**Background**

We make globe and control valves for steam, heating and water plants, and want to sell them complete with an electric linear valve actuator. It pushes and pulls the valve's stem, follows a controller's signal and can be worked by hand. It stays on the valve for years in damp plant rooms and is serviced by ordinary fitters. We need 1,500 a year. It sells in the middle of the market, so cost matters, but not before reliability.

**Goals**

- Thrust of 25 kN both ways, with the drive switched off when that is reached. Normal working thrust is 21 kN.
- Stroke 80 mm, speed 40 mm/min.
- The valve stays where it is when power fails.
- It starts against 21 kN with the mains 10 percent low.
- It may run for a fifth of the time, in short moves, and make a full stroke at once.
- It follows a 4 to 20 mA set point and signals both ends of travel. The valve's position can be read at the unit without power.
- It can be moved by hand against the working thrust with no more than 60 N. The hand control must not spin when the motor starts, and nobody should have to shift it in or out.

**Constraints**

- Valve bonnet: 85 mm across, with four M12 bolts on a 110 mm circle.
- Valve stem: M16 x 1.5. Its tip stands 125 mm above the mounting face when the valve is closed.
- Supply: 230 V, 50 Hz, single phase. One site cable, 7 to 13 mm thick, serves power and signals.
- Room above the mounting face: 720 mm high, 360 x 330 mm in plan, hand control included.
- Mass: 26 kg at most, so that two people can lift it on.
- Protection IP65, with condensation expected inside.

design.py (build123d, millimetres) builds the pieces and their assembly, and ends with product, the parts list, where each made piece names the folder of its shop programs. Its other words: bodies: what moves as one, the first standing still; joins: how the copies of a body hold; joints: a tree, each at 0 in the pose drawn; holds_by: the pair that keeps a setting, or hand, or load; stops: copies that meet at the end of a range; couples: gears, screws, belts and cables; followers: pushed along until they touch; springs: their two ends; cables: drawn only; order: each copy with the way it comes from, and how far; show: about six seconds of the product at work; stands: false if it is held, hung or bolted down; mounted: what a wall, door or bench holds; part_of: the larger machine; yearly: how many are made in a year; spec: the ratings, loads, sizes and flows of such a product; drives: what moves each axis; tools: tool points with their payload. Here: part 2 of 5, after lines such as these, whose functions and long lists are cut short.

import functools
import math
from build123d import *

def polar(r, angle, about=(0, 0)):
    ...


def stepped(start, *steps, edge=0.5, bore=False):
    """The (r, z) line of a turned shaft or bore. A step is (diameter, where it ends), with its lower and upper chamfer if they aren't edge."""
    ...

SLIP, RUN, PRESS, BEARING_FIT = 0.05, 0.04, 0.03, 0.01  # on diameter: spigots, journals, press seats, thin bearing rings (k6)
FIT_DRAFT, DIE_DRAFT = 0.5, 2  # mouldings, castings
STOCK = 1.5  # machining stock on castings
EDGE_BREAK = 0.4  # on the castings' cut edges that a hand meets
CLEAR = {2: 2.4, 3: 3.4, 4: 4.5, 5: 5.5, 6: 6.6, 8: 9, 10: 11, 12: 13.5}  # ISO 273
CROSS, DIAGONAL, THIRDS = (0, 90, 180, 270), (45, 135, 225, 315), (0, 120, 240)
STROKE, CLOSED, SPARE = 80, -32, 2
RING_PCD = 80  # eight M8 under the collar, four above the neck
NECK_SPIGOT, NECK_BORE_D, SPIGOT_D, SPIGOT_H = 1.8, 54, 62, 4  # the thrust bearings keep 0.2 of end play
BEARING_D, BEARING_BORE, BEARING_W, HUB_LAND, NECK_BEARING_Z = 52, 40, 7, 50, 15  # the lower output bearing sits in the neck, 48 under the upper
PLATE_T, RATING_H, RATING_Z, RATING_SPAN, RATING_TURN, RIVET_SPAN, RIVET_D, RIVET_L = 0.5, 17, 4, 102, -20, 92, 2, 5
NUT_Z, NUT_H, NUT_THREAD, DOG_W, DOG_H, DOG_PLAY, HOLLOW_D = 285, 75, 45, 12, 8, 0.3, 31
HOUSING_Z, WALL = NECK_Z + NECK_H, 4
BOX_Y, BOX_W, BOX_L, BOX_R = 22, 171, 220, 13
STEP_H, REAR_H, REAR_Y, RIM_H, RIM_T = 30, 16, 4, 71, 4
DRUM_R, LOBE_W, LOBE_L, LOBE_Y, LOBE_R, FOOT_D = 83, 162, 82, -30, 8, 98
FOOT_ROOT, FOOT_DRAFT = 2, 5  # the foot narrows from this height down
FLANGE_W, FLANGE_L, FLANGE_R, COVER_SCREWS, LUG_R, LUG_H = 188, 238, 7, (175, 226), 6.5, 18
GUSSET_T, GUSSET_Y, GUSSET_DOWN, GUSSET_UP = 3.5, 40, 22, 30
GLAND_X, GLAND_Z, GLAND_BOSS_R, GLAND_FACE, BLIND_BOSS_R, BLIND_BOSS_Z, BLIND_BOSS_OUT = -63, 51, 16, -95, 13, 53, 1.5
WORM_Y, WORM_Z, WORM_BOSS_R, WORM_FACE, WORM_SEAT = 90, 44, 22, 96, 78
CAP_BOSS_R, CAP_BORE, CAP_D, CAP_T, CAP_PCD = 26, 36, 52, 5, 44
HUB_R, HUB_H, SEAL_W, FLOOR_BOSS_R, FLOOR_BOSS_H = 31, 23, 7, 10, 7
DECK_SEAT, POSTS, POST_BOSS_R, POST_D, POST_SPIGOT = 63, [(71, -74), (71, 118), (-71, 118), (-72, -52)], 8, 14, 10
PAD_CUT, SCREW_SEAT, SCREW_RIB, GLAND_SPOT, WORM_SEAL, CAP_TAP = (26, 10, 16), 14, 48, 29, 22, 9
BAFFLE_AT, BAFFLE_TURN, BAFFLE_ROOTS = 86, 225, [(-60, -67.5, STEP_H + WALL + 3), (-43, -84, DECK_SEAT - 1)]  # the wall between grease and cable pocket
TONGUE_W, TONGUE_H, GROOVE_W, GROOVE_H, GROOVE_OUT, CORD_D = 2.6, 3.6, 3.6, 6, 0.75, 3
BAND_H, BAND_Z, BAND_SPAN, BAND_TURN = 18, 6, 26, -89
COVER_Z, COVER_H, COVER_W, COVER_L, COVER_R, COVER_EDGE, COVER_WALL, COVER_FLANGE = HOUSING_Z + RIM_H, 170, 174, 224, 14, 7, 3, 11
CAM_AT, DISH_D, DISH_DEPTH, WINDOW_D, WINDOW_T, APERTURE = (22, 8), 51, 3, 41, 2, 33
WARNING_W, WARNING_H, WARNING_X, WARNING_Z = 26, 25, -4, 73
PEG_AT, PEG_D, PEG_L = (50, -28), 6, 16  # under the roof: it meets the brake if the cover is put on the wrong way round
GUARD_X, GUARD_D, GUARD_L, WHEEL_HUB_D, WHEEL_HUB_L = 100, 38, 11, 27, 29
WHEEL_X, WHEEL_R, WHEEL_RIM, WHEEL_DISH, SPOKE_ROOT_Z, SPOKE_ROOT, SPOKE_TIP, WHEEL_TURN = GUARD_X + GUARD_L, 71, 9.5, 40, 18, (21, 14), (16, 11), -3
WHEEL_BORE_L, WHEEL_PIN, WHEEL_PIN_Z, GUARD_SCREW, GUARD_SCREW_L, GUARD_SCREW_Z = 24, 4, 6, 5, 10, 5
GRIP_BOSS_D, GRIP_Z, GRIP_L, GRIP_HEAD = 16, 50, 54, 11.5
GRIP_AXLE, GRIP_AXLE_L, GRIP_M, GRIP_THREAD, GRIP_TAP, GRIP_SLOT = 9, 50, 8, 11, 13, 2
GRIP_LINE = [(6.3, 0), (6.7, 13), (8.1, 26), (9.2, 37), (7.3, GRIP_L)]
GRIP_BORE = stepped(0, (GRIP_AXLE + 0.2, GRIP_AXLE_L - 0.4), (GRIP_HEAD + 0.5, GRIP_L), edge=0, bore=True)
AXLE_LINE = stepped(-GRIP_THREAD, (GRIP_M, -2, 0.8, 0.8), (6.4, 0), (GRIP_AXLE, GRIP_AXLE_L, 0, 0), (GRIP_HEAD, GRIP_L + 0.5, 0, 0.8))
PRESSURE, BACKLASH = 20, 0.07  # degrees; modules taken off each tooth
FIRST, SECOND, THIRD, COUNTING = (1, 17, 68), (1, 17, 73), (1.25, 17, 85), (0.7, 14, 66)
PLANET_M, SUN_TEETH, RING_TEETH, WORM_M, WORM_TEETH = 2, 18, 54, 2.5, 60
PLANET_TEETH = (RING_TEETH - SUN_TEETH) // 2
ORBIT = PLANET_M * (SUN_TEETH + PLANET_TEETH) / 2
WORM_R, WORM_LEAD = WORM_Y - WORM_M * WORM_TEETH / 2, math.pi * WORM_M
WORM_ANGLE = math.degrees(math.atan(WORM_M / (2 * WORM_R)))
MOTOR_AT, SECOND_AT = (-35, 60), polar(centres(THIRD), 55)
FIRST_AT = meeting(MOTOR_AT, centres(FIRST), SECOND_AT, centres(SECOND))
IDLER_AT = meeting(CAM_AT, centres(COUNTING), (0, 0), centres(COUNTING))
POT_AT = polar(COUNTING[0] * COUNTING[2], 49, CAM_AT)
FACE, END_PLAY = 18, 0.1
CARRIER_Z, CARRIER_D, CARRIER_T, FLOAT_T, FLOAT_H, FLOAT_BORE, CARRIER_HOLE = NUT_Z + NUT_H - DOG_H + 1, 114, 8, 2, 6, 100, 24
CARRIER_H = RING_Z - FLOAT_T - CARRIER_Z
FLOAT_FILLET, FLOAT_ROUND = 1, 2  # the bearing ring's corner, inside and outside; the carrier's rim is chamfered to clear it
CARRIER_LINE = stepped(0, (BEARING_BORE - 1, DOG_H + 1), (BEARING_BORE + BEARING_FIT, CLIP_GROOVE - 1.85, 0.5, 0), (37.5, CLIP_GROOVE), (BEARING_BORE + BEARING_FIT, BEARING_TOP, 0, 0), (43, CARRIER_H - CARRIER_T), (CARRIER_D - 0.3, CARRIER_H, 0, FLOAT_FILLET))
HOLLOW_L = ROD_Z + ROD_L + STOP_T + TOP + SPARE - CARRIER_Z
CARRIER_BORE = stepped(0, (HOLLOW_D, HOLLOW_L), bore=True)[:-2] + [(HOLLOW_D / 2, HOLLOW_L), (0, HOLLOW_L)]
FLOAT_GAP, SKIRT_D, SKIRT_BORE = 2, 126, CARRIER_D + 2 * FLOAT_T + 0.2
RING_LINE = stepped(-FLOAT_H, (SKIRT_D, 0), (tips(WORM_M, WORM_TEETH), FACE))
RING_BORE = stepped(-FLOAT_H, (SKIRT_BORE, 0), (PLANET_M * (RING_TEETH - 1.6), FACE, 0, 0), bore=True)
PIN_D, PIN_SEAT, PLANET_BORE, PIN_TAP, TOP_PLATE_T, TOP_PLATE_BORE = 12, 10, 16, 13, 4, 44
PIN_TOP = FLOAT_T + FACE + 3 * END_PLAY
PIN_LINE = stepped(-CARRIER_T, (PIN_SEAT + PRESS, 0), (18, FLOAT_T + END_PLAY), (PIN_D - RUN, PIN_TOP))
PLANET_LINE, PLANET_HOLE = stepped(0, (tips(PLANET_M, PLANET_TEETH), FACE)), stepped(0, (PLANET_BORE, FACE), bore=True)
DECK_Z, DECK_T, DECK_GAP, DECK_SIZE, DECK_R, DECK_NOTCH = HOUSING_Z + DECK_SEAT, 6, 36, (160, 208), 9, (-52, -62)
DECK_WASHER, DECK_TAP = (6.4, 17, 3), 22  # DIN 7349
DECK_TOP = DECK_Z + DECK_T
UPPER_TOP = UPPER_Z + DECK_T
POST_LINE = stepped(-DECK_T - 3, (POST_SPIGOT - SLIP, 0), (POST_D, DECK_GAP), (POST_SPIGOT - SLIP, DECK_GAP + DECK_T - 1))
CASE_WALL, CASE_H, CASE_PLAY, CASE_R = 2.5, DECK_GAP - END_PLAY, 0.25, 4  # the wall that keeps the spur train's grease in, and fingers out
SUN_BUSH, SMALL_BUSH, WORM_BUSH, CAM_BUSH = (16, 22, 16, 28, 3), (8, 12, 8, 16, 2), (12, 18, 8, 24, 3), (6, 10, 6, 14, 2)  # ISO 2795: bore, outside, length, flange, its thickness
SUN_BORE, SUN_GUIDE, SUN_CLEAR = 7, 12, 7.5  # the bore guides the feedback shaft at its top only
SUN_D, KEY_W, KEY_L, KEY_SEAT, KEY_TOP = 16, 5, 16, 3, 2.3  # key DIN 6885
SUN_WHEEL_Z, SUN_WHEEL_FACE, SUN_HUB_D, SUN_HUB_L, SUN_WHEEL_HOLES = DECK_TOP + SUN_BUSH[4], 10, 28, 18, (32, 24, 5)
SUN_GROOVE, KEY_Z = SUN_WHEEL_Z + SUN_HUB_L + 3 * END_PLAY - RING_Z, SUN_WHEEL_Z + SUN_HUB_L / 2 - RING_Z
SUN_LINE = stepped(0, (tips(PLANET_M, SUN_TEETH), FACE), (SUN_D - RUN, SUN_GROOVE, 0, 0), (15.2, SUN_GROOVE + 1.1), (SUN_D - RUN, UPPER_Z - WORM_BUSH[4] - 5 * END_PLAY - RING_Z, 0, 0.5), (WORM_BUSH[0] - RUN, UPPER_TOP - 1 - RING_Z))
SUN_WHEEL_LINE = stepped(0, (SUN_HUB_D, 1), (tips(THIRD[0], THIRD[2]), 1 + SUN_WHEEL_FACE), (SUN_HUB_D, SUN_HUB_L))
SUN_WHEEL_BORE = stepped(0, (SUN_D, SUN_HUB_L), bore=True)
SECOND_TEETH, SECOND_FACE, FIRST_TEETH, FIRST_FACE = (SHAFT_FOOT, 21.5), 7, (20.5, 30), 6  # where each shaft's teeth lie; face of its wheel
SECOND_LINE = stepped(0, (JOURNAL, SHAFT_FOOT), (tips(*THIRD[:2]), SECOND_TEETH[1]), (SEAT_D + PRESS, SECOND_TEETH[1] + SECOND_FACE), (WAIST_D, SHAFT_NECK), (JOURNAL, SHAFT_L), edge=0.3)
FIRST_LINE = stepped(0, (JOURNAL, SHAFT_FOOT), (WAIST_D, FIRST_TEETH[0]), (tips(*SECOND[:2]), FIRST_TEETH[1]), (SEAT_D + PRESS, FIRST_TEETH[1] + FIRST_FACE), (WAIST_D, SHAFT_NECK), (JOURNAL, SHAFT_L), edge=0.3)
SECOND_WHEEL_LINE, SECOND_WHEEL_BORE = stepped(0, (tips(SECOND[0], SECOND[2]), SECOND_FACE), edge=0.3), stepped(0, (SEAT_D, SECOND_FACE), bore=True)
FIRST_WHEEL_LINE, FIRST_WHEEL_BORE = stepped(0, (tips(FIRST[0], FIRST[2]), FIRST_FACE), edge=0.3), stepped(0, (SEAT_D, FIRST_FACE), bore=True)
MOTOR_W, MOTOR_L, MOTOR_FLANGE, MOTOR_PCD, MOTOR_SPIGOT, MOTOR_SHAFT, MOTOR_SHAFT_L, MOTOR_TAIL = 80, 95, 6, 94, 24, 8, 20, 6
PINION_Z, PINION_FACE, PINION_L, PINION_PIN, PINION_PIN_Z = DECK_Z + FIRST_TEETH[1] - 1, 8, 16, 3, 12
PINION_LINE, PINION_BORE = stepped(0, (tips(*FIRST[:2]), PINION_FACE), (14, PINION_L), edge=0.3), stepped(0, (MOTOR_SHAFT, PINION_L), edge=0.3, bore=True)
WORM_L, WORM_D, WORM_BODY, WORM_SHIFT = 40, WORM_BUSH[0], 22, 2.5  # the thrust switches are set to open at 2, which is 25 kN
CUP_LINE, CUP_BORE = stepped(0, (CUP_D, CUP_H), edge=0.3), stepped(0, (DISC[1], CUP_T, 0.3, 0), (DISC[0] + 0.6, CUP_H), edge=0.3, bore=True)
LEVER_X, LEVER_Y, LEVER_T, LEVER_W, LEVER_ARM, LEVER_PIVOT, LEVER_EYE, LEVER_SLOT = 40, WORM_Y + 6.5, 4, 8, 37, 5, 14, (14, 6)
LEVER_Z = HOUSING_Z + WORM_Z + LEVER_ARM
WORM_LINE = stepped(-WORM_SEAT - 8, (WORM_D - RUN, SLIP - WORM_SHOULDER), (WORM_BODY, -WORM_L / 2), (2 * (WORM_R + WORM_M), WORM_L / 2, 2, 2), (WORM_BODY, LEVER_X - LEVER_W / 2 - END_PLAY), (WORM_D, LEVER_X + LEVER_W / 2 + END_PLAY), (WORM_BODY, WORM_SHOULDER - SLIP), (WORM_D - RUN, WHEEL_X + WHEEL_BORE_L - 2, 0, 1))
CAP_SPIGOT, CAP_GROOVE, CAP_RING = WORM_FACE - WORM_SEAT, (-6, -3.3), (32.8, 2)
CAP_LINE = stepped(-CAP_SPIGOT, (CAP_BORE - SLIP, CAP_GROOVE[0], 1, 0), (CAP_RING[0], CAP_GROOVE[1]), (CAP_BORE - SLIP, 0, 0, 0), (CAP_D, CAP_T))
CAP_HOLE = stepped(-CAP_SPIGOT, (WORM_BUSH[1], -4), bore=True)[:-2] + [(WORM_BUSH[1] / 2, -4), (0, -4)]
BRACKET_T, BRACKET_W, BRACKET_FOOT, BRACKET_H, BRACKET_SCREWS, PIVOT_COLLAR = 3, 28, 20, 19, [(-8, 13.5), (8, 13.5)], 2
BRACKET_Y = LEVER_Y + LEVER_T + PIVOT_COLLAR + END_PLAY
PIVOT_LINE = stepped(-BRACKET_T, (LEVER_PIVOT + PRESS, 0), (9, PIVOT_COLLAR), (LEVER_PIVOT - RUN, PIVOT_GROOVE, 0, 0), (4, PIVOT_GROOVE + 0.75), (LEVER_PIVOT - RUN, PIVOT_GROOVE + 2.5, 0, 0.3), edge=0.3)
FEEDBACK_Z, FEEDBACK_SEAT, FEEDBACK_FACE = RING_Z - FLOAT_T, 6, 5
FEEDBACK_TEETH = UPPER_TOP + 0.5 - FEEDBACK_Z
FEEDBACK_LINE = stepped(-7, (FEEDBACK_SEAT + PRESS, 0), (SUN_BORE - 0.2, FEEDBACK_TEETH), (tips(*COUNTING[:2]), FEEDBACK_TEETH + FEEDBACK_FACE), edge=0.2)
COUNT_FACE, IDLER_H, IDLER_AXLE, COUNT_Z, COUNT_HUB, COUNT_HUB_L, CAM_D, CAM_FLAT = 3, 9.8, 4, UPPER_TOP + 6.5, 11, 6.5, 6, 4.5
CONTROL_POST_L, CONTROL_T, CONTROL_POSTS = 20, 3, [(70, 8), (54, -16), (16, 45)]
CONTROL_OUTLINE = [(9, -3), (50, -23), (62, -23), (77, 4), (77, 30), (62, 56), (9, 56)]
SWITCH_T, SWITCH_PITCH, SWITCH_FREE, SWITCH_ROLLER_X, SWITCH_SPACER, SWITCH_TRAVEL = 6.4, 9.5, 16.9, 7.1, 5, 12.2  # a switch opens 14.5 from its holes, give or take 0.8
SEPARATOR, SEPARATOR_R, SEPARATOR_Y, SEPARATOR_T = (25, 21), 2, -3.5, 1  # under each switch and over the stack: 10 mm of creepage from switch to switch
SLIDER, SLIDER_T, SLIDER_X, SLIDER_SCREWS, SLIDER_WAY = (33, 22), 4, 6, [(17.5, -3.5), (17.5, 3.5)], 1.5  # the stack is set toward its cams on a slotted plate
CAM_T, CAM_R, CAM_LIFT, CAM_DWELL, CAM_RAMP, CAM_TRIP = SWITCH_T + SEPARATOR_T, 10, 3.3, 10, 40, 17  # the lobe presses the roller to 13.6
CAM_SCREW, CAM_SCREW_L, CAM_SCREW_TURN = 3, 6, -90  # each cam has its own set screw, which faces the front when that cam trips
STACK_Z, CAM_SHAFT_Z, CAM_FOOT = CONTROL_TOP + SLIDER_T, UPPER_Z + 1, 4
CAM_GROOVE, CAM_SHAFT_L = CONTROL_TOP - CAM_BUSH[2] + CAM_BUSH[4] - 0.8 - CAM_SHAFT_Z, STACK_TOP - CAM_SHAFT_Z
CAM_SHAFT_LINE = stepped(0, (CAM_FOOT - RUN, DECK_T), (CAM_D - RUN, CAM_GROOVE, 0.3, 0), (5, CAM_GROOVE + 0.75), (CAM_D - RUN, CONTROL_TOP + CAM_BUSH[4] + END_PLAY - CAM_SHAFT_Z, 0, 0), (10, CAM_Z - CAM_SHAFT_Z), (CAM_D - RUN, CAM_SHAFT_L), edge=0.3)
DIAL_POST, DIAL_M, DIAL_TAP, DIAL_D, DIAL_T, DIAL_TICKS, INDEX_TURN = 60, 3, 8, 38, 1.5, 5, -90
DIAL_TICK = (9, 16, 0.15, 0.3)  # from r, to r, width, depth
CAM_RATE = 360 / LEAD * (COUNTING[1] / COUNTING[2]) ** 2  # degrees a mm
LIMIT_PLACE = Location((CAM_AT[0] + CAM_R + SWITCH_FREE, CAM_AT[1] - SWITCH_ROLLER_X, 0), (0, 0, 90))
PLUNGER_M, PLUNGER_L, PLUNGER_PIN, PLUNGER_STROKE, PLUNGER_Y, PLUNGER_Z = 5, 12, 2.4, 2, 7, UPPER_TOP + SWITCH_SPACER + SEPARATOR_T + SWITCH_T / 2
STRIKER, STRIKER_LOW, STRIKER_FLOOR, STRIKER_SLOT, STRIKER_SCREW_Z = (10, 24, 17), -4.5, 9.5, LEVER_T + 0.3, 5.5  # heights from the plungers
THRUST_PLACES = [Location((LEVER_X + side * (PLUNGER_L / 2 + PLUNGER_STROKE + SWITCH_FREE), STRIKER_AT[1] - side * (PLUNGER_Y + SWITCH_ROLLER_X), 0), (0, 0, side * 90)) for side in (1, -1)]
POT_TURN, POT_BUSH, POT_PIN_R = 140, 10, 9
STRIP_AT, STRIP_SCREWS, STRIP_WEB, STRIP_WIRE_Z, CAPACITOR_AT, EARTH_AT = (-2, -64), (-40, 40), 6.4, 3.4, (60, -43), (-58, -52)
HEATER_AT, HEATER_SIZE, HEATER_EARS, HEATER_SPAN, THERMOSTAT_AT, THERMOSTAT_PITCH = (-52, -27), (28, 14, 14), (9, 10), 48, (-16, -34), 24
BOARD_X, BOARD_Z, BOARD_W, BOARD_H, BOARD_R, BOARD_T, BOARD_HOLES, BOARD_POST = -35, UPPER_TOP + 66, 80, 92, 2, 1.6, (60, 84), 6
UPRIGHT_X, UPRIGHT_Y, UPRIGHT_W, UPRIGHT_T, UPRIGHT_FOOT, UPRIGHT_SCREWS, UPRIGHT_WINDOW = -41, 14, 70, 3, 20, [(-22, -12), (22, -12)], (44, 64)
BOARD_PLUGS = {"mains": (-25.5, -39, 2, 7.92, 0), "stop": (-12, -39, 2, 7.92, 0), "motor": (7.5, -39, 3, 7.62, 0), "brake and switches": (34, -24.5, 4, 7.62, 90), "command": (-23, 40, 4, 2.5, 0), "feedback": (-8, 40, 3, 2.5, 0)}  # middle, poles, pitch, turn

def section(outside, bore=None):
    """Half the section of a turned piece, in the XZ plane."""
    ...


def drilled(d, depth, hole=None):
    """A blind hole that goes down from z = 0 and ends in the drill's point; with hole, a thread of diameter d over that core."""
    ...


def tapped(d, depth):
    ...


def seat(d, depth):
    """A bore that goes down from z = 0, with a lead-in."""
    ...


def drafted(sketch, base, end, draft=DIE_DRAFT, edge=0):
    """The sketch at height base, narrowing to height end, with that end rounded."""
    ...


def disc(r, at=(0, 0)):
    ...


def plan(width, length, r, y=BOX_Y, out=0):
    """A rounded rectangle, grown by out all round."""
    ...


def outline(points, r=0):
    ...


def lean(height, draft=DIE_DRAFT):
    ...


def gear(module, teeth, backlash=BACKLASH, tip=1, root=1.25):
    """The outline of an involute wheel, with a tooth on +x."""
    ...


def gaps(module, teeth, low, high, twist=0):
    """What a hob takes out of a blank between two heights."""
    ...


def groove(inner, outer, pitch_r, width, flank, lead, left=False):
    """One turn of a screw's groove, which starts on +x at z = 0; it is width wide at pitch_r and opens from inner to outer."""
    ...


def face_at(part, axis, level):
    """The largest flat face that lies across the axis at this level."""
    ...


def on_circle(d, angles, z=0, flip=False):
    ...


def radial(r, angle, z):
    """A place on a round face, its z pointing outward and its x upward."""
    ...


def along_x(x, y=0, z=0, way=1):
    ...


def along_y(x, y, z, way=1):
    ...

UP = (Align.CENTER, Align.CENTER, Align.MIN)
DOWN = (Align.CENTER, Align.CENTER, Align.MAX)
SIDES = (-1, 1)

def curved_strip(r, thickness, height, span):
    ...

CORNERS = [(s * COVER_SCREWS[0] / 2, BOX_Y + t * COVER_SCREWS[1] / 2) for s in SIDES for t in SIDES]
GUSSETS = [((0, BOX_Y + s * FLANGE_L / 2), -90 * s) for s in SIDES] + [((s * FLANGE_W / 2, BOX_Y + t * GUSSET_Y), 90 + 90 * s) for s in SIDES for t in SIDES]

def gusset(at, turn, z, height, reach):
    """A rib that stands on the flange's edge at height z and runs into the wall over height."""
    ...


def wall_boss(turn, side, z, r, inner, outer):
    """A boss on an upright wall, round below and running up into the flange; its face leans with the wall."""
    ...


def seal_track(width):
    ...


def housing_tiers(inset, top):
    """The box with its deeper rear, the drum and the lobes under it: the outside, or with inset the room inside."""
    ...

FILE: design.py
@functools.cache
def housing_room():
    top = RIM_H + TONGUE_H + STOCK
    with BuildPart() as room:
        add(housing_tiers(WALL, top))
        add(drafted(disc(HUB_R + 1), 0, HUB_H), mode=Mode.SUBTRACT)
        add(drafted(disc(HUB_LAND / 2 - STOCK), HUB_H, -SPIGOT_H - STOCK))
        for a in CROSS:
            add(drafted(disc(FLOOR_BOSS_R, polar(RING_PCD / 2, a)), 0, FLOOR_BOSS_H + 1, 3), mode=Mode.SUBTRACT)
            rib = [polar(r, a, polar(s * WALL / 2, a + 90)) for r, s in ((SCREW_RIB, -1), (DRUM_R, -1), (DRUM_R, 1), (SCREW_RIB, 1))]
            add(drafted(outline(rib), 0, FLOOR_BOSS_H + WALL), mode=Mode.SUBTRACT)
        for x, y in POSTS:
            r, way = POST_BOSS_R + lean(DECK_SEAT), (math.copysign(POST_BOSS_R, x), math.copysign(POST_BOSS_R, y) * (abs(y - BOX_Y) > BOX_L / 2 - 2 * BOX_R))
            web = plan(2 * (r + abs(way[0])), 2 * (r + abs(way[1])), r - 0.5, y + way[1]).moved(Location((x + way[0], 0)))  # ties the post to the wall
            add(drafted(web, 0, DECK_SEAT - 1), mode=Mode.SUBTRACT)
            add(drafted(disc(POST_BOSS_R - 0.5, (x, y)), DECK_SEAT - 1, DECK_SEAT + STOCK), mode=Mode.SUBTRACT)
        middle, half = polar(BAFFLE_AT, BAFFLE_TURN), WALL / 2 + lean(DECK_SEAT, 1.5)
        add(drafted(outline([polar(s * 45, BAFFLE_TURN + 90, polar(t * half, BAFFLE_TURN, middle)) for s, t in ((1, 1), (-1, 1), (-1, -1), (1, -1))]), 0, DECK_SEAT - 0.5, 1.5), mode=Mode.SUBTRACT)
        for x, y, z in BAFFLE_ROOTS:
            add(drafted(disc(3 + lean(z), (x, y)), 0, z), mode=Mode.SUBTRACT)
        add(drafted(plan(24, 28, 4, WORM_Y).moved(Location((WORM_SEAT + 9, 0))), REAR_H, WORM_Z + 15), mode=Mode.SUBTRACT)  # pad for the worm's bush
    return room.part


@functools.cache
def housing_casting():
    under, top, wall_x, wall_y = RIM_H - RIM_T, RIM_H + TONGUE_H + STOCK, BOX_W / 2 - 3, BOX_L / 2 - BOX_Y - 3
    with BuildPart() as casting:
        add(housing_tiers(0, under + 0.5))
        add(drafted(plan(FLANGE_W, FLANGE_L, FLANGE_R, out=lean(RIM_T)), under, RIM_H + STOCK))
        add(drafted(plan(COVER_W, COVER_L, COVER_R, out=GROOVE_OUT + TONGUE_W / 2 + 1), RIM_H + STOCK, top, 3))
        add(drafted(disc(FOOT_D / 2), FOOT_ROOT, -1, FOOT_DRAFT))
        add(drafted(disc(SPIGOT_D / 2 + STOCK), 0, -SPIGOT_H - STOCK, 3))
        for x, y in CORNERS:
            inward = 225 if x > 0 < y else 315 if y > 0 else 135 if x > 0 else 45
            with BuildSketch(mode=Mode.PRIVATE) as lug:
                SlotCenterPoint(polar(3, inward, (x, y)), (x, y), 2 * LUG_R - 0.6)
            add(drafted(lug.sketch, under + 0.5, RIM_H - LUG_H, edge=1.5))
        for at, turn in GUSSETS[:3] + GUSSETS[4:]:  # the cap's boss takes the place of one
            add(gusset(at, turn, under + 0.3, -GUSSET_DOWN, (FLANGE_W - BOX_W) / 2 + lean(GUSSET_DOWN)))
        add(wall_boss(-90, GLAND_X, GLAND_Z, GLAND_BOSS_R, wall_y - 2, STOCK - GLAND_FACE))
        add(wall_boss(-90, 0, BLIND_BOSS_Z, BLIND_BOSS_R, wall_y, BOX_L / 2 - BOX_Y + BLIND_BOSS_OUT))
        add(wall_boss(0, WORM_Y, WORM_Z, WORM_BOSS_R, wall_x, WORM_FACE + STOCK))
        add(wall_boss(180, -WORM_Y, WORM_Z, CAP_BOSS_R, wall_x, WORM_FACE + STOCK + 0.5))
        add(housing_room(), mode=Mode.SUBTRACT)
    return casting.part


FOOT_R = FOOT_D / 2 - lean(FOOT_ROOT, FOOT_DRAFT)  # where it is faced
CAP_SCREWS = [polar(CAP_PCD / 2, a + 30, (WORM_Y, WORM_Z)) for a in THIRDS]


def make_housing():
    with BuildPart() as housing:
        add(housing_casting())
        split(bisect_by=Plane.XY.offset(RIM_H + TONGUE_H), keep=Keep.BOTTOM)
        with BuildSketch(Plane.XY.offset(RIM_H)):  # the joint face, which leaves the tongue
            add(plan(FLANGE_W, FLANGE_L, FLANGE_R, out=2))
            add(seal_track(TONGUE_W), mode=Mode.SUBTRACT)
        extrude(amount=TONGUE_H, mode=Mode.SUBTRACT)
        with BuildSketch():  # the foot, which leaves the spigot
            Circle(FOOT_D / 2 + 2)
            Circle((SPIGOT_D - SLIP) / 2, mode=Mode.SUBTRACT)
        extrude(amount=-2 * SPIGOT_H, mode=Mode.SUBTRACT)
        split(bisect_by=Plane.XY.offset(-SPIGOT_H))
        revolve(section(stepped(-SPIGOT_H, (BEARING_D, SEAL_W - SPIGOT_H), (HUB_LAND, HUB_H - BEARING_W, 0, 0), (BEARING_D, HUB_H), bore=True)), Axis.Z, mode=Mode.SUBTRACT)
        with Locations(*on_circle(RING_PCD, CROSS, FLOOR_BOSS_H)):
            Cylinder(SCREW_SEAT / 2, 3, align=UP, mode=Mode.SUBTRACT)
            Cylinder(CLEAR[8] / 2, FLOOR_BOSS_H, align=DOWN, mode=Mode.SUBTRACT)
        with Locations(*[(*at, DECK_SEAT) for at in POSTS]):
            Cylinder(POST_BOSS_R, 2 * STOCK, align=UP, mode=Mode.SUBTRACT)
            Cylinder(POST_SPIGOT / 2, 4, align=DOWN, mode=Mode.SUBTRACT)
            add(tapped(6, DECK_TAP), mode=Mode.SUBTRACT)
        with Locations(*[(*at, RIM_H) for at in CORNERS]):
            Cylinder(5 / 2, LUG_H, align=DOWN, mode=Mode.SUBTRACT)
        for s in SIDES:
            split(bisect_by=Plane((s * WORM_FACE, 0, 0), z_dir=(-s, 0, 0)))
        with BuildSketch(Plane.XY.offset(WORM_Z - PAD_CUT[2])):  # the seat of the worm's bush
            with Locations((WORM_SEAT - PAD_CUT[1] / 2, WORM_Y)):
                SlotCenterToCenter(*PAD_CUT[:2], rotation=90)
        extrude(amount=DECK_SEAT - WORM_Z + PAD_CUT[2], mode=Mode.SUBTRACT)
        with Locations(along_x(WORM_FACE, WORM_Y, WORM_Z)):
            Cylinder(WORM_BUSH[1] / 2, WORM_FACE - WORM_SEAT, align=DOWN, mode=Mode.SUBTRACT)
            add(seat(WORM_SEAL, SEAL_W), mode=Mode.SUBTRACT)  # lip seal 12 x 22 x 7
        with Locations(along_x(-WORM_FACE, WORM_Y, WORM_Z, -1)):
            add(seat(CAP_BORE, CAP_SPIGOT), mode=Mode.SUBTRACT)
        with Locations(*[along_x(-WORM_FACE, y, z, -1) for y, z in CAP_SCREWS]):
            add(tapped(4, CAP_TAP), mode=Mode.SUBTRACT)
        with Locations(along_y(GLAND_X, GLAND_FACE, GLAND_Z, -1)):
            Cylinder(GLAND_SPOT / 2, 4, align=UP, mode=Mode.SUBTRACT)
            Cylinder(20 / 2, 13, align=DOWN, mode=Mode.SUBTRACT)  # M20 x 1.5
        for axis, level in ((Axis.Z, RIM_H), (Axis.X, WORM_FACE), (Axis.X, -WORM_FACE)):  # the joint face and the worm's bosses
            chamfer(face_at(housing, axis, level).outer_wire().edges(), EDGE_BREAK)
        with BuildSketch(Plane.XZ):  # the foot's edge
            Polygon((FOOT_R - EDGE_BREAK, 0), (FOOT_R + EDGE_BREAK, 0), (FOOT_R + EDGE_BREAK, 2 * EDGE_BREAK), align=None)
        revolve(axis=Axis.Z, mode=Mode.SUBTRACT)
    return housing.part


BAND_R = DRUM_R - lean(STEP_H + 2.5 - BAND_Z) + 0.05


def make_type_plate():
    return curved_strip(BAND_R, PLATE_T, BAND_H, BAND_SPAN)


def cover_room():
    with BuildPart() as room:
        add(drafted(plan(COVER_W, COVER_L, COVER_R, out=lean(COVER_FLANGE) - COVER_WALL - 0.5), 0, COVER_H - COVER_WALL, edge=COVER_EDGE - COVER_WALL))
        add(drafted(disc(DISH_D / 2 + COVER_WALL, CAM_AT), COVER_H - 1, COVER_H - DISH_DEPTH - WINDOW_T - 2.5, 40), mode=Mode.SUBTRACT)
        add(drafted(disc(PEG_D / 2, PEG_AT), COVER_H - 1, COVER_H - COVER_WALL - PEG_L, 3, 1), mode=Mode.SUBTRACT)
    return room.part


def cover_groove():
    with BuildPart() as slot:
        add(drafted(plan(COVER_W, COVER_L, COVER_R, out=GROOVE_OUT + GROOVE_W / 2 + 0.2), 0, GROOVE_H, 3))
        add(drafted(plan(COVER_W, COVER_L, COVER_R, out=GROOVE_OUT - GROOVE_W / 2 + 0.1), GROOVE_H, 0, 3), mode=Mode.SUBTRACT)
    return slot.part


def make_cover():
    ledge = COVER_H - DISH_DEPTH - WINDOW_T
    with BuildPart() as cover:
        add(drafted(plan(FLANGE_W, FLANGE_L, FLANGE_R), 0, COVER_FLANGE, edge=1.5))
        add(drafted(plan(COVER_W, COVER_L, COVER_R), COVER_FLANGE, COVER_H, edge=COVER_EDGE))
        for at, turn in GUSSETS:
            add(gusset(at, turn, COVER_FLANGE - 1.6, GUSSET_UP, (FLANGE_W - COVER_W) / 2 + lean(GUSSET_UP)))
        add(cover_room(), mode=Mode.SUBTRACT)
        add(cover_groove(), mode=Mode.SUBTRACT)
        dish = section([(APERTURE / 2, ledge - 3), (APERTURE / 2 + 0.3, ledge), (WINDOW_D / 2 + 0.1, ledge), (WINDOW_D / 2 + 0.3, ledge + WINDOW_T), (DISH_D / 2, COVER_H)])
        revolve(dish.moved(Location(CAM_AT)), Axis((*CAM_AT, 0), (0, 0, 1)), mode=Mode.SUBTRACT)
        for xy in CORNERS:
            add(drafted(disc(CLEAR[5] / 2 + 0.3, xy), COVER_FLANGE, 0, 1.5), mode=Mode.SUBTRACT)
    return cover.part


def tick(turn, top):
    near, far, wide, deep = DIAL_TICK
    with BuildPart() as line:
        with Locations(Location((*polar((near + far) / 2, turn), top), (0, 0, turn))):
            Box(far - near, wide, deep, align=DOWN)
    return line.part


def make_window():
    with BuildPart() as window:
        Cylinder(WINDOW_D / 2, WINDOW_T, align=UP)
        add(tick(INDEX_TURN, WINDOW_T), mode=Mode.SUBTRACT)  # the index that the dial is read against
    return window.part


def make_warning_plate():
    with BuildPart() as plate:
        extrude(plan(WARNING_W, WARNING_H, 2, 0), PLATE_T)
    return plate.part


# Planetary stage and spur train


def make_carrier():
    with BuildPart() as carrier:
        revolve(section(CARRIER_LINE, CARRIER_BORE), Axis.Z)
        with Locations(*[(0, s * (BEARING_BORE + DOG_W - DOG_PLAY) / 2, 0) for s in SIDES]):
            Box(BEARING_BORE, BEARING_BORE, DOG_H - 0.5, align=UP, mode=Mode.SUBTRACT)  # leaves two dogs
        with Locations((0, 0, CARRIER_H)):
            Cylinder(FEEDBACK_SEAT / 2, CARRIER_H - HOLLOW_L, align=DOWN, mode=Mode.SUBTRACT)
            with PolarLocations(ORBIT, len(THIRDS)):
                Cylinder(PIN_SEAT / 2, CARRIER_T, align=DOWN, mode=Mode.SUBTRACT)
            with PolarLocations(ORBIT, len(THIRDS), 60):
                Cylinder(CARRIER_HOLE / 2, CARRIER_T, align=DOWN, mode=Mode.SUBTRACT)
    return carrier.part


def make_planet_pin():
    with BuildPart() as pin:
        revolve(section(PIN_LINE), Axis.Z)
        with Locations((0, 0, PIN_TOP)):
            add(tapped(5, PIN_TAP), mode=Mode.SUBTRACT)
    return pin.part


def make_planet():
    with BuildPart() as planet:
        revolve(section(PLANET_LINE, PLANET_HOLE), Axis.Z)
        add(gaps(PLANET_M, PLANET_TEETH, 0, FACE), mode=Mode.SUBTRACT)
    return planet.part


def make_top_plate():
    with BuildPart() as plate:
        Cylinder(CARRIER_D / 2, TOP_PLATE_T, align=UP)
        Hole(TOP_PLATE_BORE / 2)
        with PolarLocations(ORBIT + 3, len(THIRDS), 60):
            Hole(CARRIER_HOLE / 2)
        with Locations(*on_circle(2 * ORBIT, THIRDS, TOP_PLATE_T)):
            CounterSinkHole(CLEAR[5] / 2, 11.2 / 2, counter_sink_angle=90)
    return plate.part


def make_bearing_ring():
    inner, outer = CARRIER_D / 2, CARRIER_D / 2 + FLOAT_T
    with BuildPart() as ring:
        with BuildSketch(Plane.XZ) as half:
            Polygon((outer, -FLOAT_H + 1), (outer - lean(FLOAT_H + 1, FIT_DRAFT), FLOAT_T), (FLOAT_BORE / 2 + 0.05, FLOAT_T), (FLOAT_BORE / 2, 0), (inner, 0), (inner + lean(FLOAT_H, FIT_DRAFT), -FLOAT_H + 1), align=None)
            fillet(half.vertices().sort_by_distance((inner, 0, 0))[0], FLOAT_FILLET)
            fillet(half.vertices().sort_by_distance((outer, FLOAT_T, 0))[0], FLOAT_ROUND)
        revolve(axis=Axis.Z, revolution_arc=360 - FLOAT_GAP)  # split, so that it beds on the carrier
    return ring.part


def ring_hole():
    return gear(PLANET_M, RING_TEETH, -BACKLASH, tip=1.25, root=0.8)


def make_ring_gear():
    twist = math.degrees(lean(FACE + 2, WORM_ANGLE) / (WORM_Y - WORM_R))
    with BuildPart() as ring:
        revolve(section(RING_LINE, RING_BORE[:-2] + [(RING_BORE[-1][0] - 1, 0), (RING_BORE[-1][0] - 1, FACE)]), Axis.Z)
        add(gaps(WORM_M, WORM_TEETH, -1, FACE + 1, twist), mode=Mode.SUBTRACT)  # hobbed straight through, without a throat
        extrude(ring_hole(), FACE, dir=(0, 0, 1), mode=Mode.SUBTRACT)
    return ring.part


def make_sun_shaft():
    with BuildPart() as sun:
        revolve(section(SUN_LINE), Axis.Z)
        add(gaps(PLANET_M, SUN_TEETH, 0, FACE), mode=Mode.SUBTRACT)
        Hole(SUN_BORE / 2)
        with Locations(Location((0, 0, 0), (180, 0, 0))):
            add(drilled(SUN_CLEAR, SUN_LINE[-1][1] - SUN_GUIDE), mode=Mode.SUBTRACT)
        with BuildSketch(Plane.YZ.offset(SUN_D / 2 - KEY_SEAT)):
            with Locations((0, KEY_Z)):
                SlotOverall(KEY_L, KEY_W - PRESS, rotation=90)  # P9
        extrude(amount=KEY_W, mode=Mode.SUBTRACT)
    return sun.part


def make_sun_wheel():
    at, d, count = SUN_WHEEL_HOLES
    with BuildPart() as wheel:
        revolve(section(SUN_WHEEL_LINE, SUN_WHEEL_BORE), Axis.Z)
        add(gaps(THIRD[0], THIRD[2], 0, SUN_HUB_L), mode=Mode.SUBTRACT)
        Box(SUN_D / 2 + KEY_TOP, KEY_W, SUN_HUB_L, align=(Align.MIN, Align.CENTER, Align.MIN), mode=Mode.SUBTRACT)
        with PolarLocations(at, count):
            Hole(d / 2)
    return wheel.part


def make_second_shaft():
    with BuildPart() as shaft:
        revolve(section(SECOND_LINE), Axis.Z)
        add(gaps(*THIRD[:2], *SECOND_TEETH), mode=Mode.SUBTRACT)
    return shaft.part


def make_second_wheel():
    with BuildPart() as wheel:
        revolve(section(SECOND_WHEEL_LINE, SECOND_WHEEL_BORE), Axis.Z)
        add(gaps(SECOND[0], SECOND[2], 0, SECOND_FACE), mode=Mode.SUBTRACT)
    return wheel.part


def make_first_shaft():
    with BuildPart() as shaft:
        revolve(section(FIRST_LINE), Axis.Z)
        add(gaps(*SECOND[:2], *FIRST_TEETH), mode=Mode.SUBTRACT)
    return shaft.part


def make_first_wheel():
    with BuildPart() as wheel:
        revolve(section(FIRST_WHEEL_LINE, FIRST_WHEEL_BORE), Axis.Z)
        add(gaps(FIRST[0], FIRST[2], 0, FIRST_FACE), mode=Mode.SUBTRACT)
    return wheel.part


def make_motor_pinion():
    with BuildPart() as pinion:
        revolve(section(PINION_LINE, PINION_BORE), Axis.Z)
        add(gaps(*FIRST[:2], 0, PINION_FACE), mode=Mode.SUBTRACT)
        with Locations(along_y(0, 0, PINION_PIN_Z)):
            Hole(PINION_PIN / 2)
    return pinion.part


def make_deck_post():
    with BuildPart() as post:
        revolve(section(POST_LINE), Axis.Z)
        Hole(CLEAR[6] / 2)
    return post.part


def case_plan(inset=0):
    """It follows the decks' edge, and is notched round three posts, which locate it."""
    x, rear, front, clear = DECK_SIZE[0] / 2 - 0.5 - inset, BOX_Y + DECK_SIZE[1] / 2 - inset, DECK_NOTCH[1] + 0.5 + inset, POST_D / 2 + CASE_PLAY + inset
    (rear_x, rear_y), (left_x, left_y) = (v - clear for v in POSTS[1]), (v + clear for v in POSTS[3])
    hollow = [(rear_x, rear_y), (-rear_x, rear_y), (left_x, left_y)]
    with BuildSketch() as shape:
        add(outline([(x, front), (x, rear_y), hollow[0], (rear_x, rear), (-rear_x, rear), hollow[1], (-x, rear_y), (-x, left_y), hollow[2], (left_x, front)]))
        bulging = [v for v in shape.vertices() if all(math.dist((v.X, v.Y), p) > 1e-6 for p in hollow)]
        fillet(bulging, CASE_R - inset)
        fillet([shape.vertices().sort_by_distance((*p, 0))[0] for p in hollow], CASE_R + inset)
    return shape.sketch


def case_room():
    return drafted(case_plan(CASE_WALL), 0, CASE_H, FIT_DRAFT + 0.1)


def make_gear_case():
    with BuildPart() as case:
        add(drafted(case_plan(), 0, CASE_H, FIT_DRAFT + 0.1))
        add(case_room(), mode=Mode.SUBTRACT)
    return case.part


def shifted(at, offsets):
    return [(at[0] + x, at[1] + y) for x, y in offsets]


def placed(place, points):
    return [tuple((place * Location(xy)).position)[:2] for xy in points]


def switch_holes(place):
    return placed(place, [(s * SWITCH_PITCH / 2, 0) for s in SIDES])


MOTOR_HOLES = [polar(MOTOR_PCD / 2, a, MOTOR_AT) for a in DIAGONAL]
BRACKET_HOLES, UPRIGHT_HOLES = shifted((LEVER_X, BRACKET_Y), BRACKET_SCREWS), shifted((UPRIGHT_X, UPRIGHT_Y), UPRIGHT_SCREWS)
HEATER_HOLES = shifted(HEATER_AT, [(s * HEATER_EARS[0], s * HEATER_EARS[1]) for s in SIDES])
THERMOSTAT_HOLES = shifted(THERMOSTAT_AT, [(0, s * THERMOSTAT_PITCH / 2) for s in SIDES])
STRIP_HOLES = shifted(STRIP_AT, [(x, 0) for x in STRIP_SCREWS])
SLIDER_HOLES = placed(LIMIT_PLACE, SLIDER_SCREWS)
THRUST_HOLES = [xy for place in THRUST_PLACES for xy in switch_holes(place)]
GEAR_DECK_SEATS = {SUN_BUSH[1]: [(0, 0)], SMALL_BUSH[1]: [FIRST_AT, SECOND_AT], POST_SPIGOT: POSTS}
GEAR_DECK_TAPS = {4: BRACKET_HOLES}
MOTOR_DECK_SEATS = {WORM_BUSH[1]: [(0, 0)], SMALL_BUSH[1]: [FIRST_AT, SECOND_AT], POST_SPIGOT: POSTS, MOTOR_SPIGOT: [MOTOR_AT], CAM_FOOT: [CAM_AT]}
MOTOR_DECK_TAPS = {2: THRUST_HOLES, 2.5: STRIP_HOLES, 3: [IDLER_AT, *HEATER_HOLES, *THERMOSTAT_HOLES], 4: [EARTH_AT, *CONTROL_POSTS, *UPRIGHT_HOLES], 5: MOTOR_HOLES, 8: [CAPACITOR_AT]}
CONTROL_SEATS, CONTROL_TAPS = {CAM_BUSH[1]: [CAM_AT]}, {3: SLIDER_HOLES}


def deck_blank():
    """Both decks: a corner is cut away for the cables, and a slot passes the sensing lever."""
    x, (front, rear) = DECK_SIZE[0] / 2, (BOX_Y + s * DECK_SIZE[1] / 2 for s in SIDES)
    with BuildSketch() as blank:
        add(outline([(x, front), (x, rear), (-x, rear), (-x, DECK_NOTCH[1]), DECK_NOTCH, (DECK_NOTCH[0], front)]))
        fillet(blank.vertices().filter_by(lambda v: v.X > 0 or v.Y > 0), DECK_R)
        fillet(blank.vertices().filter_by(lambda v: v.X < 0 and v.Y < 0), 3)
        with Locations((LEVER_X, LEVER_Y + LEVER_T / 2)):
            RectangleRounded(*LEVER_SLOT, 2, mode=Mode.SUBTRACT)
    return blank.sketch


def holed(blank, thickness, *holes):
    with BuildPart() as plate:
        extrude(blank, thickness, dir=(0, 0, 1))
        for d, places in (entry for table in holes for entry in table.items()):
            with Locations(*places):
                Hole(d / 2)
    return plate.part


def make_gear_deck():
    return holed(deck_blank(), DECK_T, GEAR_DECK_SEATS, GEAR_DECK_TAPS)


def make_motor_deck():
    return holed(deck_blank(), DECK_T, MOTOR_DECK_SEATS, MOTOR_DECK_TAPS)


# Handwheel, worm and thrust sensing

WORM_GAP, WORM_PHASE = WORM_LEAD / 2 + BACKLASH * WORM_M, WORM_LEAD * (90 + WHEEL_TURN) / 360

def make_worm():
    turn = groove(WORM_R - 1.25 * WORM_M, WORM_R + WORM_M + 0.5, WORM_R, WORM_GAP, PRESSURE, WORM_LEAD)
    with BuildPart() as worm:
        revolve(section(WORM_LINE), Axis.Z)
        for k in range(-4, 3):
            add(turn.moved(Location((0, 0, k * WORM_LEAD + WORM_PHASE))), mode=Mode.SUBTRACT)
        with Locations(along_y(0, 0, WHEEL_X + WHEEL_PIN_Z)):
            Cylinder(WHEEL_PIN / 2, WORM_BODY, mode=Mode.SUBTRACT)
    return worm.part


def make_spring_cup():
    with BuildPart() as cup:
        revolve(section(CUP_LINE, CUP_BORE), Axis.Z)
    return cup.part


def make_worm_cap():
    with BuildPart() as cap:
        revolve(section(CAP_LINE, CAP_HOLE), Axis.Z)
        with PolarLocations(CAP_PCD / 2, len(THIRDS), 60):
            Cylinder(CLEAR[4] / 2, CAP_T, align=UP, mode=Mode.SUBTRACT)
    return cap.part


GUARD_LINE = [(GUARD_D / 2 - 0.5, 0), (GUARD_D / 2, 0.5), (GUARD_D / 2, GUARD_L - 2), (GUARD_D / 2 - 2, GUARD_L)]
GUARD_BORE = stepped(0, (WORM_D, GUARD_L), bore=True)


def make_seal_guard():
    with BuildPart() as guard:
        revolve(section(GUARD_LINE, GUARD_BORE), Axis.Z)
        with Locations(along_y(0, 0, GUARD_SCREW_Z)):
            Cylinder(GUARD_SCREW / 2, GUARD_D, align=UP, mode=Mode.SUBTRACT)
    return guard.part


def spoke_height(r):
    return SPOKE_ROOT_Z + (WHEEL_DISH - SPOKE_ROOT_Z) * (r - WHEEL_HUB_D / 2) / (WHEEL_R - WHEEL_RIM - WHEEL_HUB_D / 2)


def wheel_parting(r):
    """The height at which a spoke's edge crosses this radius."""
    return spoke_height(math.sqrt(r**2 - (SPOKE_ROOT[0] / 2) ** 2))


@functools.cache
def handwheel_casting():
    with BuildPart() as wheel:
        add(drafted(disc(WHEEL_HUB_D / 2), wheel_parting(WHEEL_HUB_D / 2), -STOCK))
        add(drafted(disc(WHEEL_HUB_D / 2), wheel_parting(WHEEL_HUB_D / 2), WHEEL_HUB_L, edge=3))
        for a in THIRDS:
            for r, z, (wide, thick) in ((6, spoke_height(6), SPOKE_ROOT), (WHEEL_R - 5, spoke_height(WHEEL_R - 5), SPOKE_TIP)):
                with BuildSketch(Plane((*polar(r, a), z), x_dir=(*polar(1, a + 90), 0), z_dir=(*polar(1, a), 0))):
                    Ellipse(wide / 2, thick / 2)
            loft()
        with BuildSketch(Plane.XZ):
            with Locations((WHEEL_R, WHEEL_DISH)):
                Circle(WHEEL_RIM)
        revolve(axis=Axis.Z)
        with Locations((WHEEL_R, 0, WHEEL_DISH)):
            Cone(GRIP_BOSS_D / 2 + 0.5, GRIP_BOSS_D / 2, GRIP_Z + STOCK - WHEEL_DISH, align=UP)
    return wheel.part


def make_handwheel():
    with BuildPart() as wheel:
        add(handwheel_casting())
        split(bisect_by=Plane.XY)
        split(bisect_by=Plane.XY.offset(GRIP_Z), keep=Keep.BOTTOM)
        with Locations(Location((0, 0, 0), (180, 0, 0))):
            Cylinder(WORM_D / 2, WHEEL_BORE_L, align=DOWN, mode=Mode.SUBTRACT)
        with Locations(Location((0, 0, WHEEL_PIN_Z), (90, 0, 0))):
            Cylinder(WHEEL_PIN / 2, WHEEL_HUB_D + 2, mode=Mode.SUBTRACT)
        with Locations((WHEEL_R, 0, GRIP_Z)):
            add(tapped(GRIP_M, GRIP_TAP), mode=Mode.SUBTRACT)
    return wheel.part


def make_crank_grip():
    root, neck, waist, belly, tip = GRIP_LINE
    with BuildPart() as grip:
        with BuildSketch(Plane.XZ):
            with BuildLine():
                ThreePointArc(root, neck, waist)
                ThreePointArc(waist, belly, tip)
                Polyline(tip, *GRIP_BORE[::-1], root)
            make_face()
        revolve(axis=Axis.Z)
    return grip.part


def make_grip_axle():
    with BuildPart() as axle:
        revolve(section(AXLE_LINE), Axis.Z)
        with Locations((0, 0, AXLE_LINE[-1][1])):
            Box(2 * GRIP_HEAD, GRIP_SLOT, GRIP_SLOT, align=DOWN, mode=Mode.SUBTRACT)
    return axle.part


LEVER_TOP, LEVER_SCREW = (PLUNGER_Z + z - LEVER_Z for z in (STRIKER_FLOOR, STRIKER_SCREW_Z))


def lever_blank():
    with BuildSketch() as blank:
        with Locations((0, -LEVER_ARM)):
            Circle(LEVER_W / 2)
            Rectangle(LEVER_W - 2, LEVER_ARM, align=(Align.CENTER, Align.MIN))
        Rectangle(LEVER_W, LEVER_TOP, align=(Align.CENTER, Align.MIN))
        Circle(LEVER_EYE / 2)
    return blank.sketch


def make_sensing_lever():
    return holed(lever_blank(), LEVER_T, {LEVER_PIVOT: [(0, 0)], 3: [(0, LEVER_SCREW)]})


def make_lever_head():
    with BuildPart() as head:
        with Locations((0, 0, STRIKER_LOW)):
            Box(*STRIKER, align=UP)
        with Locations((0, (LEVER_T - STRIKER_SLOT) / 2, STRIKER_FLOOR)):
            Box(STRIKER[0], STRIKER_SLOT, STRIKER[2], align=DOWN, mode=Mode.SUBTRACT)
        with Locations(*[along_x(0, s * PLUNGER_Y) for s in SIDES]):
            Hole(PLUNGER_M / 2)
        with Locations(along_y(0, 0, STRIKER_SCREW_Z)):
            Hole(CLEAR[3] / 2)
    return head.part


def angle(width, foot, height, thickness):
    """A bent bracket: its foot lies on z = 0 toward +y, and its upright's outer face on y = 0."""
    with BuildPart() as bracket:
        with BuildSketch(Plane.YZ) as side:
            Polygon((0, 0), (foot, 0), (foot, thickness), (thickness, thickness), (thickness, height), (0, height), align=None)
            fillet(side.vertices().sort_by_distance((0, 0, 0))[0], 2 * thickness)
            fillet(side.vertices().sort_by_distance((thickness, thickness, 0))[0], thickness)
        extrude(amount=width / 2, both=True)
    return bracket.part


def make_lever_bracket():
    with BuildPart() as bracket:
        add(angle(BRACKET_W, BRACKET_FOOT, BRACKET_H, BRACKET_T))
        with Locations(*BRACKET_SCREWS):
            Hole(CLEAR[4] / 2)
        with Locations(along_y(0, 0, LEVER_Z - DECK_TOP)):
            Hole(LEVER_PIVOT / 2)
    return bracket.part


def make_lever_pivot():
    with BuildPart() as pivot:
        revolve(section(PIVOT_LINE), Axis.Z)
    return pivot.part


# Control unit

COUNT_BACKLASH = 0.14


def make_feedback_shaft():
    with BuildPart() as shaft:
        revolve(section(FEEDBACK_LINE), Axis.Z)
        add(gaps(*COUNTING[:2], FEEDBACK_TEETH, FEEDBACK_TEETH + FEEDBACK_FACE), mode=Mode.SUBTRACT)
    return shaft.part


def make_idler_gear():
    with BuildPart() as idler:
        extrude(gear(COUNTING[0], COUNTING[2], COUNT_BACKLASH), COUNT_FACE, dir=(0, 0, 1))
        extrude(gear(*COUNTING[:2], COUNT_BACKLASH), IDLER_H - 1, dir=(0, 0, 1))
        Hole(IDLER_AXLE / 2 + 0.075)
    return idler.part


def make_counting_wheel():
    with BuildPart() as wheel:
        extrude(gear(COUNTING[0], COUNTING[2], COUNT_BACKLASH), COUNT_FACE, dir=(0, 0, 1))
        add(drafted(disc(COUNT_HUB / 2), COUNT_FACE, COUNT_HUB_L, 1))
        with BuildSketch():
            Circle((CAM_D - 2 * RUN) / 2)
            with Locations((0, CAM_FLAT - CAM_D / 2)):
                Rectangle(CAM_D, CAM_D, align=(Align.CENTER, Align.MIN), mode=Mode.SUBTRACT)
        extrude(amount=COUNT_HUB_L, mode=Mode.SUBTRACT)
    return wheel.part


CAM_FLAT_TOP = COUNT_Z + COUNT_HUB_L - CAM_SHAFT_Z


def make_cam_shaft():
    with BuildPart() as shaft:
        revolve(section(CAM_SHAFT_LINE), Axis.Z)
        with Locations((0, CAM_FLAT - CAM_D / 2, CAM_FLAT_TOP)):
            Box(CAM_D, CAM_D, CAM_FLAT_TOP, align=(Align.CENTER, Align.MIN, Align.MAX), mode=Mode.SUBTRACT)
        with Locations((0, 0, CAM_SHAFT_L)):
            add(tapped(DIAL_M, DIAL_TAP), mode=Mode.SUBTRACT)
    return shaft.part


def cam_profile():
    lobe = CAM_R + CAM_LIFT
    with BuildSketch() as profile:
        with BuildLine():
            ThreePointArc(polar(lobe, -CAM_DWELL), (lobe, 0), polar(lobe, CAM_DWELL))
            ThreePointArc(polar(CAM_R, CAM_RAMP), (-CAM_R, 0), polar(CAM_R, -CAM_RAMP))
            for s in SIDES:
                Line(polar(lobe, s * CAM_DWELL), polar(CAM_R, s * CAM_RAMP))
        make_face()
    return profile.sketch


def make_cam():
    with BuildPart() as cam:
        extrude(cam_profile(), CAM_T, dir=(0, 0, 1))
        Hole(CAM_D / 2)
        with Locations(radial(0, CAM_SCREW_TURN, CAM_T / 2)):
            Cylinder(CAM_SCREW / 2, CAM_R, align=UP, mode=Mode.SUBTRACT)
    return cam.part


DIAL_MARKS = [INDEX_TURN - CAM_RATE * (CLOSED + k * STROKE / (DIAL_TICKS - 1)) for k in range(DIAL_TICKS)]


def make_indicator_dial():
    with BuildPart() as dial:
        Cylinder(DIAL_D / 2, DIAL_T, align=UP)
        Hole(CLEAR[DIAL_M] / 2)
        add([tick(a, DIAL_T) for a in DIAL_MARKS], mode=Mode.SUBTRACT)
    return dial.part


def slider_blank():
    (x, near), (_, far) = SLIDER_SCREWS
    with BuildSketch() as blank:
        with Locations((SLIDER_X, 0)):
            RectangleRounded(*SLIDER, 2)
        with Locations((x, 0)):
            SlotCenterToCenter(far - near + 2 * SLIDER_WAY, CLEAR[3], rotation=90, mode=Mode.SUBTRACT)
    return blank.sketch


def make_switch_plate():
    return holed(slider_blank(), SLIDER_T, {2: switch_holes(Location())})


def make_switch_separator():
    return holed(plan(*SEPARATOR, SEPARATOR_R, SEPARATOR_Y), SEPARATOR_T, {CLEAR[2]: switch_holes(Location())})


def control_blank():
    with BuildSketch() as blank:
        add(outline(CONTROL_OUTLINE, 4))
        for d, places in ((CLEAR[4], CONTROL_POSTS), (POT_BUSH + 0.3, [POT_AT]), (3, [polar(-POT_PIN_R, POT_TURN, POT_AT)]), (6, switch_holes(LIMIT_PLACE))):
            with Locations(*places):
                Circle(d / 2, mode=Mode.SUBTRACT)
    return blank.sketch


def make_control_plate():
    return holed(control_blank(), CONTROL_T, CONTROL_SEATS, CONTROL_TAPS)


UPRIGHT_TAPS = [(s * BOARD_HOLES[0] / 2, t * BOARD_HOLES[1] / 2) for s in SIDES for t in SIDES]
BOARD_SCREWS = shifted((UPRIGHT_X - BOARD_X, 0), UPRIGHT_TAPS)
UPRIGHT_H = BOARD_Z + BOARD_H / 2 - UPPER_TOP + 1


def make_board_bracket():
    with BuildPart() as bracket:
        add(angle(UPRIGHT_W, UPRIGHT_FOOT, UPRIGHT_H, UPRIGHT_T))
        with Locations(*[(x, UPRIGHT_T - y) for x, y in UPRIGHT_SCREWS]):
            Hole(CLEAR[4] / 2)
        with BuildSketch(Plane.XZ):
            with Locations((0, BOARD_Z - UPPER_TOP)):
                RectangleRounded(*UPRIGHT_WINDOW, 5)
                with Locations(*UPRIGHT_TAPS):
                    Circle(3 / 2)
        extrude(amount=-UPRIGHT_T, mode=Mode.SUBTRACT)
    return bracket.part


def board_pin(name, k):
    across, up, poles, pitch, turn = BOARD_PLUGS[name]
    return polar((k - (poles - 1) / 2) * pitch, turn, (across, up))


def make_positioner_board():
    return holed(plan(BOARD_W, BOARD_H, BOARD_R, 0), BOARD_T, {3.2: BOARD_SCREWS})


# Bought units, to their makers' sheets

THRUST_BALL_BEARING_BORE = 45  # bore of the shaft washer
THRUST_BALL_BEARING_OD = 65  # outside diameter of the housing washer
THRUST_BALL_BEARING_H = 14  # height
THRUST_BALL_BEARING_HB = 47  # bore of the housing washer, clear of the shaft
THRUST_BALL_BEARING_R = 0.6  # smallest corner radius of the washers
THRUST_BALL_BEARING_BALL = 7.938  # ball diameter
THRUST_BALL_BEARING_N = 19  # balls


def thrust_ball_bearing_helper(bore, outside):
    with BuildPart() as washer:
        Cylinder(outside / 2, (THRUST_BALL_BEARING_H - 0.55 * THRUST_BALL_BEARING_BALL) / 2, align=(Align.CENTER, Align.CENTER, Align.MIN))
        Cylinder(bore / 2, THRUST_BALL_BEARING_H, mode=Mode.SUBTRACT)
        fillet(washer.edges().filter_by(GeomType.CIRCLE).group_by(Axis.Z)[0], THRUST_BALL_BEARING_R)
        with Locations((0, 0, THRUST_BALL_BEARING_H / 2 + 0.02 * THRUST_BALL_BEARING_BALL - 0.02)):
            Torus((THRUST_BALL_BEARING_BORE + THRUST_BALL_BEARING_OD) / 4, 0.52 * THRUST_BALL_BEARING_BALL, mode=Mode.SUBTRACT)  # the groove that the balls run in
    return washer.part


def make_thrust_ball_bearing_housing_washer():
    return thrust_ball_bearing_helper(THRUST_BALL_BEARING_HB, THRUST_BALL_BEARING_OD)


def make_thrust_ball_bearing_balls():
    with BuildPart() as balls:
        Cylinder((THRUST_BALL_BEARING_BORE + THRUST_BALL_BEARING_OD) / 4 + 0.58 * THRUST_BALL_BEARING_BALL, 0.35 * THRUST_BALL_BEARING_BALL)  # the cage
        Cylinder((THRUST_BALL_BEARING_BORE + THRUST_BALL_BEARING_OD) / 4 - 0.58 * THRUST_BALL_BEARING_BALL, THRUST_BALL_BEARING_H, mode=Mode.SUBTRACT)
        with PolarLocations((THRUST_BALL_BEARING_BORE + THRUST_BALL_BEARING_OD) / 4, THRUST_BALL_BEARING_N):
            Sphere(THRUST_BALL_BEARING_BALL / 2)
    return Pos(0, 0, THRUST_BALL_BEARING_H / 2) * balls.part


def make_thrust_ball_bearing_shaft_washer():
    return Location((0, 0, THRUST_BALL_BEARING_H), (180, 0, 0)) * thrust_ball_bearing_helper(THRUST_BALL_BEARING_BORE, THRUST_BALL_BEARING_OD - 0.2)


THIN_SECTION_BEARING_D = 40  # bore
THIN_SECTION_BEARING_OD = 52  # outer diameter
THIN_SECTION_BEARING_B = 7  # width
THIN_SECTION_BEARING_PITCH = 46.0  # balls' circle
THIN_SECTION_BEARING_BALL = 3.0  # ball diameter, about
THIN_SECTION_BEARING_N = 28  # balls, about
THIN_SECTION_BEARING_LIP = 47.8  # outer ring's inner diameter at the top; wider where angular contact leaves the shoulder off


def thin_section_bearing_helper(bore, outer, lip):  # a ring with the balls' groove; lip is the diameter next to the balls at the top
    with BuildPart() as ring:
        with BuildSketch(Plane.XZ):
            with Locations(((bore + outer) / 4, THIN_SECTION_BEARING_B / 2)):
                Rectangle((outer - bore) / 2, THIN_SECTION_BEARING_B)
            chamfer(vertices(), THIN_SECTION_BEARING_B * 0.04)
            with Locations((THIN_SECTION_BEARING_PITCH / 2, THIN_SECTION_BEARING_B / 2)):
                Circle(THIN_SECTION_BEARING_BALL * 0.52, mode=Mode.SUBTRACT)
                Rectangle(lip - THIN_SECTION_BEARING_PITCH, THIN_SECTION_BEARING_B / 2, align=(Align.CENTER, Align.MIN), mode=Mode.SUBTRACT)
        revolve(axis=Axis.Z)
    return ring.part


def make_thin_section_bearing_outer_ring():
    return thin_section_bearing_helper(THIN_SECTION_BEARING_PITCH + THIN_SECTION_BEARING_BALL * 0.6, THIN_SECTION_BEARING_OD, THIN_SECTION_BEARING_LIP)


def make_thin_section_bearing_inner_ring():
    return thin_section_bearing_helper(THIN_SECTION_BEARING_D, THIN_SECTION_BEARING_PITCH - THIN_SECTION_BEARING_BALL * 0.6, THIN_SECTION_BEARING_PITCH + THIN_SECTION_BEARING_BALL * 0.6)


def make_thin_section_bearing_balls():
    with BuildPart() as balls:
        with BuildSketch(Plane.XZ):  # the cage, open towards the bottom
            with Locations((THIN_SECTION_BEARING_PITCH / 2, THIN_SECTION_BEARING_B / 2 + THIN_SECTION_BEARING_BALL * 0.2)):
                Rectangle(THIN_SECTION_BEARING_BALL * 0.35, THIN_SECTION_BEARING_BALL * 0.8)
        revolve(axis=Axis.Z)
        with Locations((0, 0, THIN_SECTION_BEARING_B / 2)):
            with PolarLocations(THIN_SECTION_BEARING_PITCH / 2, THIN_SECTION_BEARING_N):
                Sphere(THIN_SECTION_BEARING_BALL / 2)
    return balls.part


SUB_MICROSWITCH_LEVER_HX = -8.6  # lever's hinge along x
SUB_MICROSWITCH_LEVER_HY = 7.6  # lever's hinge above the mounting holes
SUB_MICROSWITCH_LEVER_REACH = 16  # lever's length from its hinge
SUB_MICROSWITCH_LEVER_LIFT = 12.5  # lever's slope at rest
SUB_MICROSWITCH_LEVER_WIDE = 3.6  # lever width
SUB_MICROSWITCH_LEVER_ROLLER = 4.8  # roller diameter, 0 for a plain lever
SUB_MICROSWITCH_LEVER_RISE = 3.4  # roller's axis above the lever
SUB_MICROSWITCH_LEVER_L = 19.8  # case length
SUB_MICROSWITCH_LEVER_H = 10.2  # case height
SUB_MICROSWITCH_LEVER_T = 6.4  # case thickness
SUB_MICROSWITCH_LEVER_BELOW = 2.9  # mounting holes above the case's foot
SUB_MICROSWITCH_LEVER_PITCH = 9.5  # between the mounting holes
SUB_MICROSWITCH_LEVER_HOLE = 2.35  # mounting hole
SUB_MICROSWITCH_LEVER_PX = -2.5  # plunger from the middle, along x
SUB_MICROSWITCH_LEVER_PD = 2  # plunger diameter
SUB_MICROSWITCH_LEVER_TX = [-8, 0.8, 8]  # terminals along x
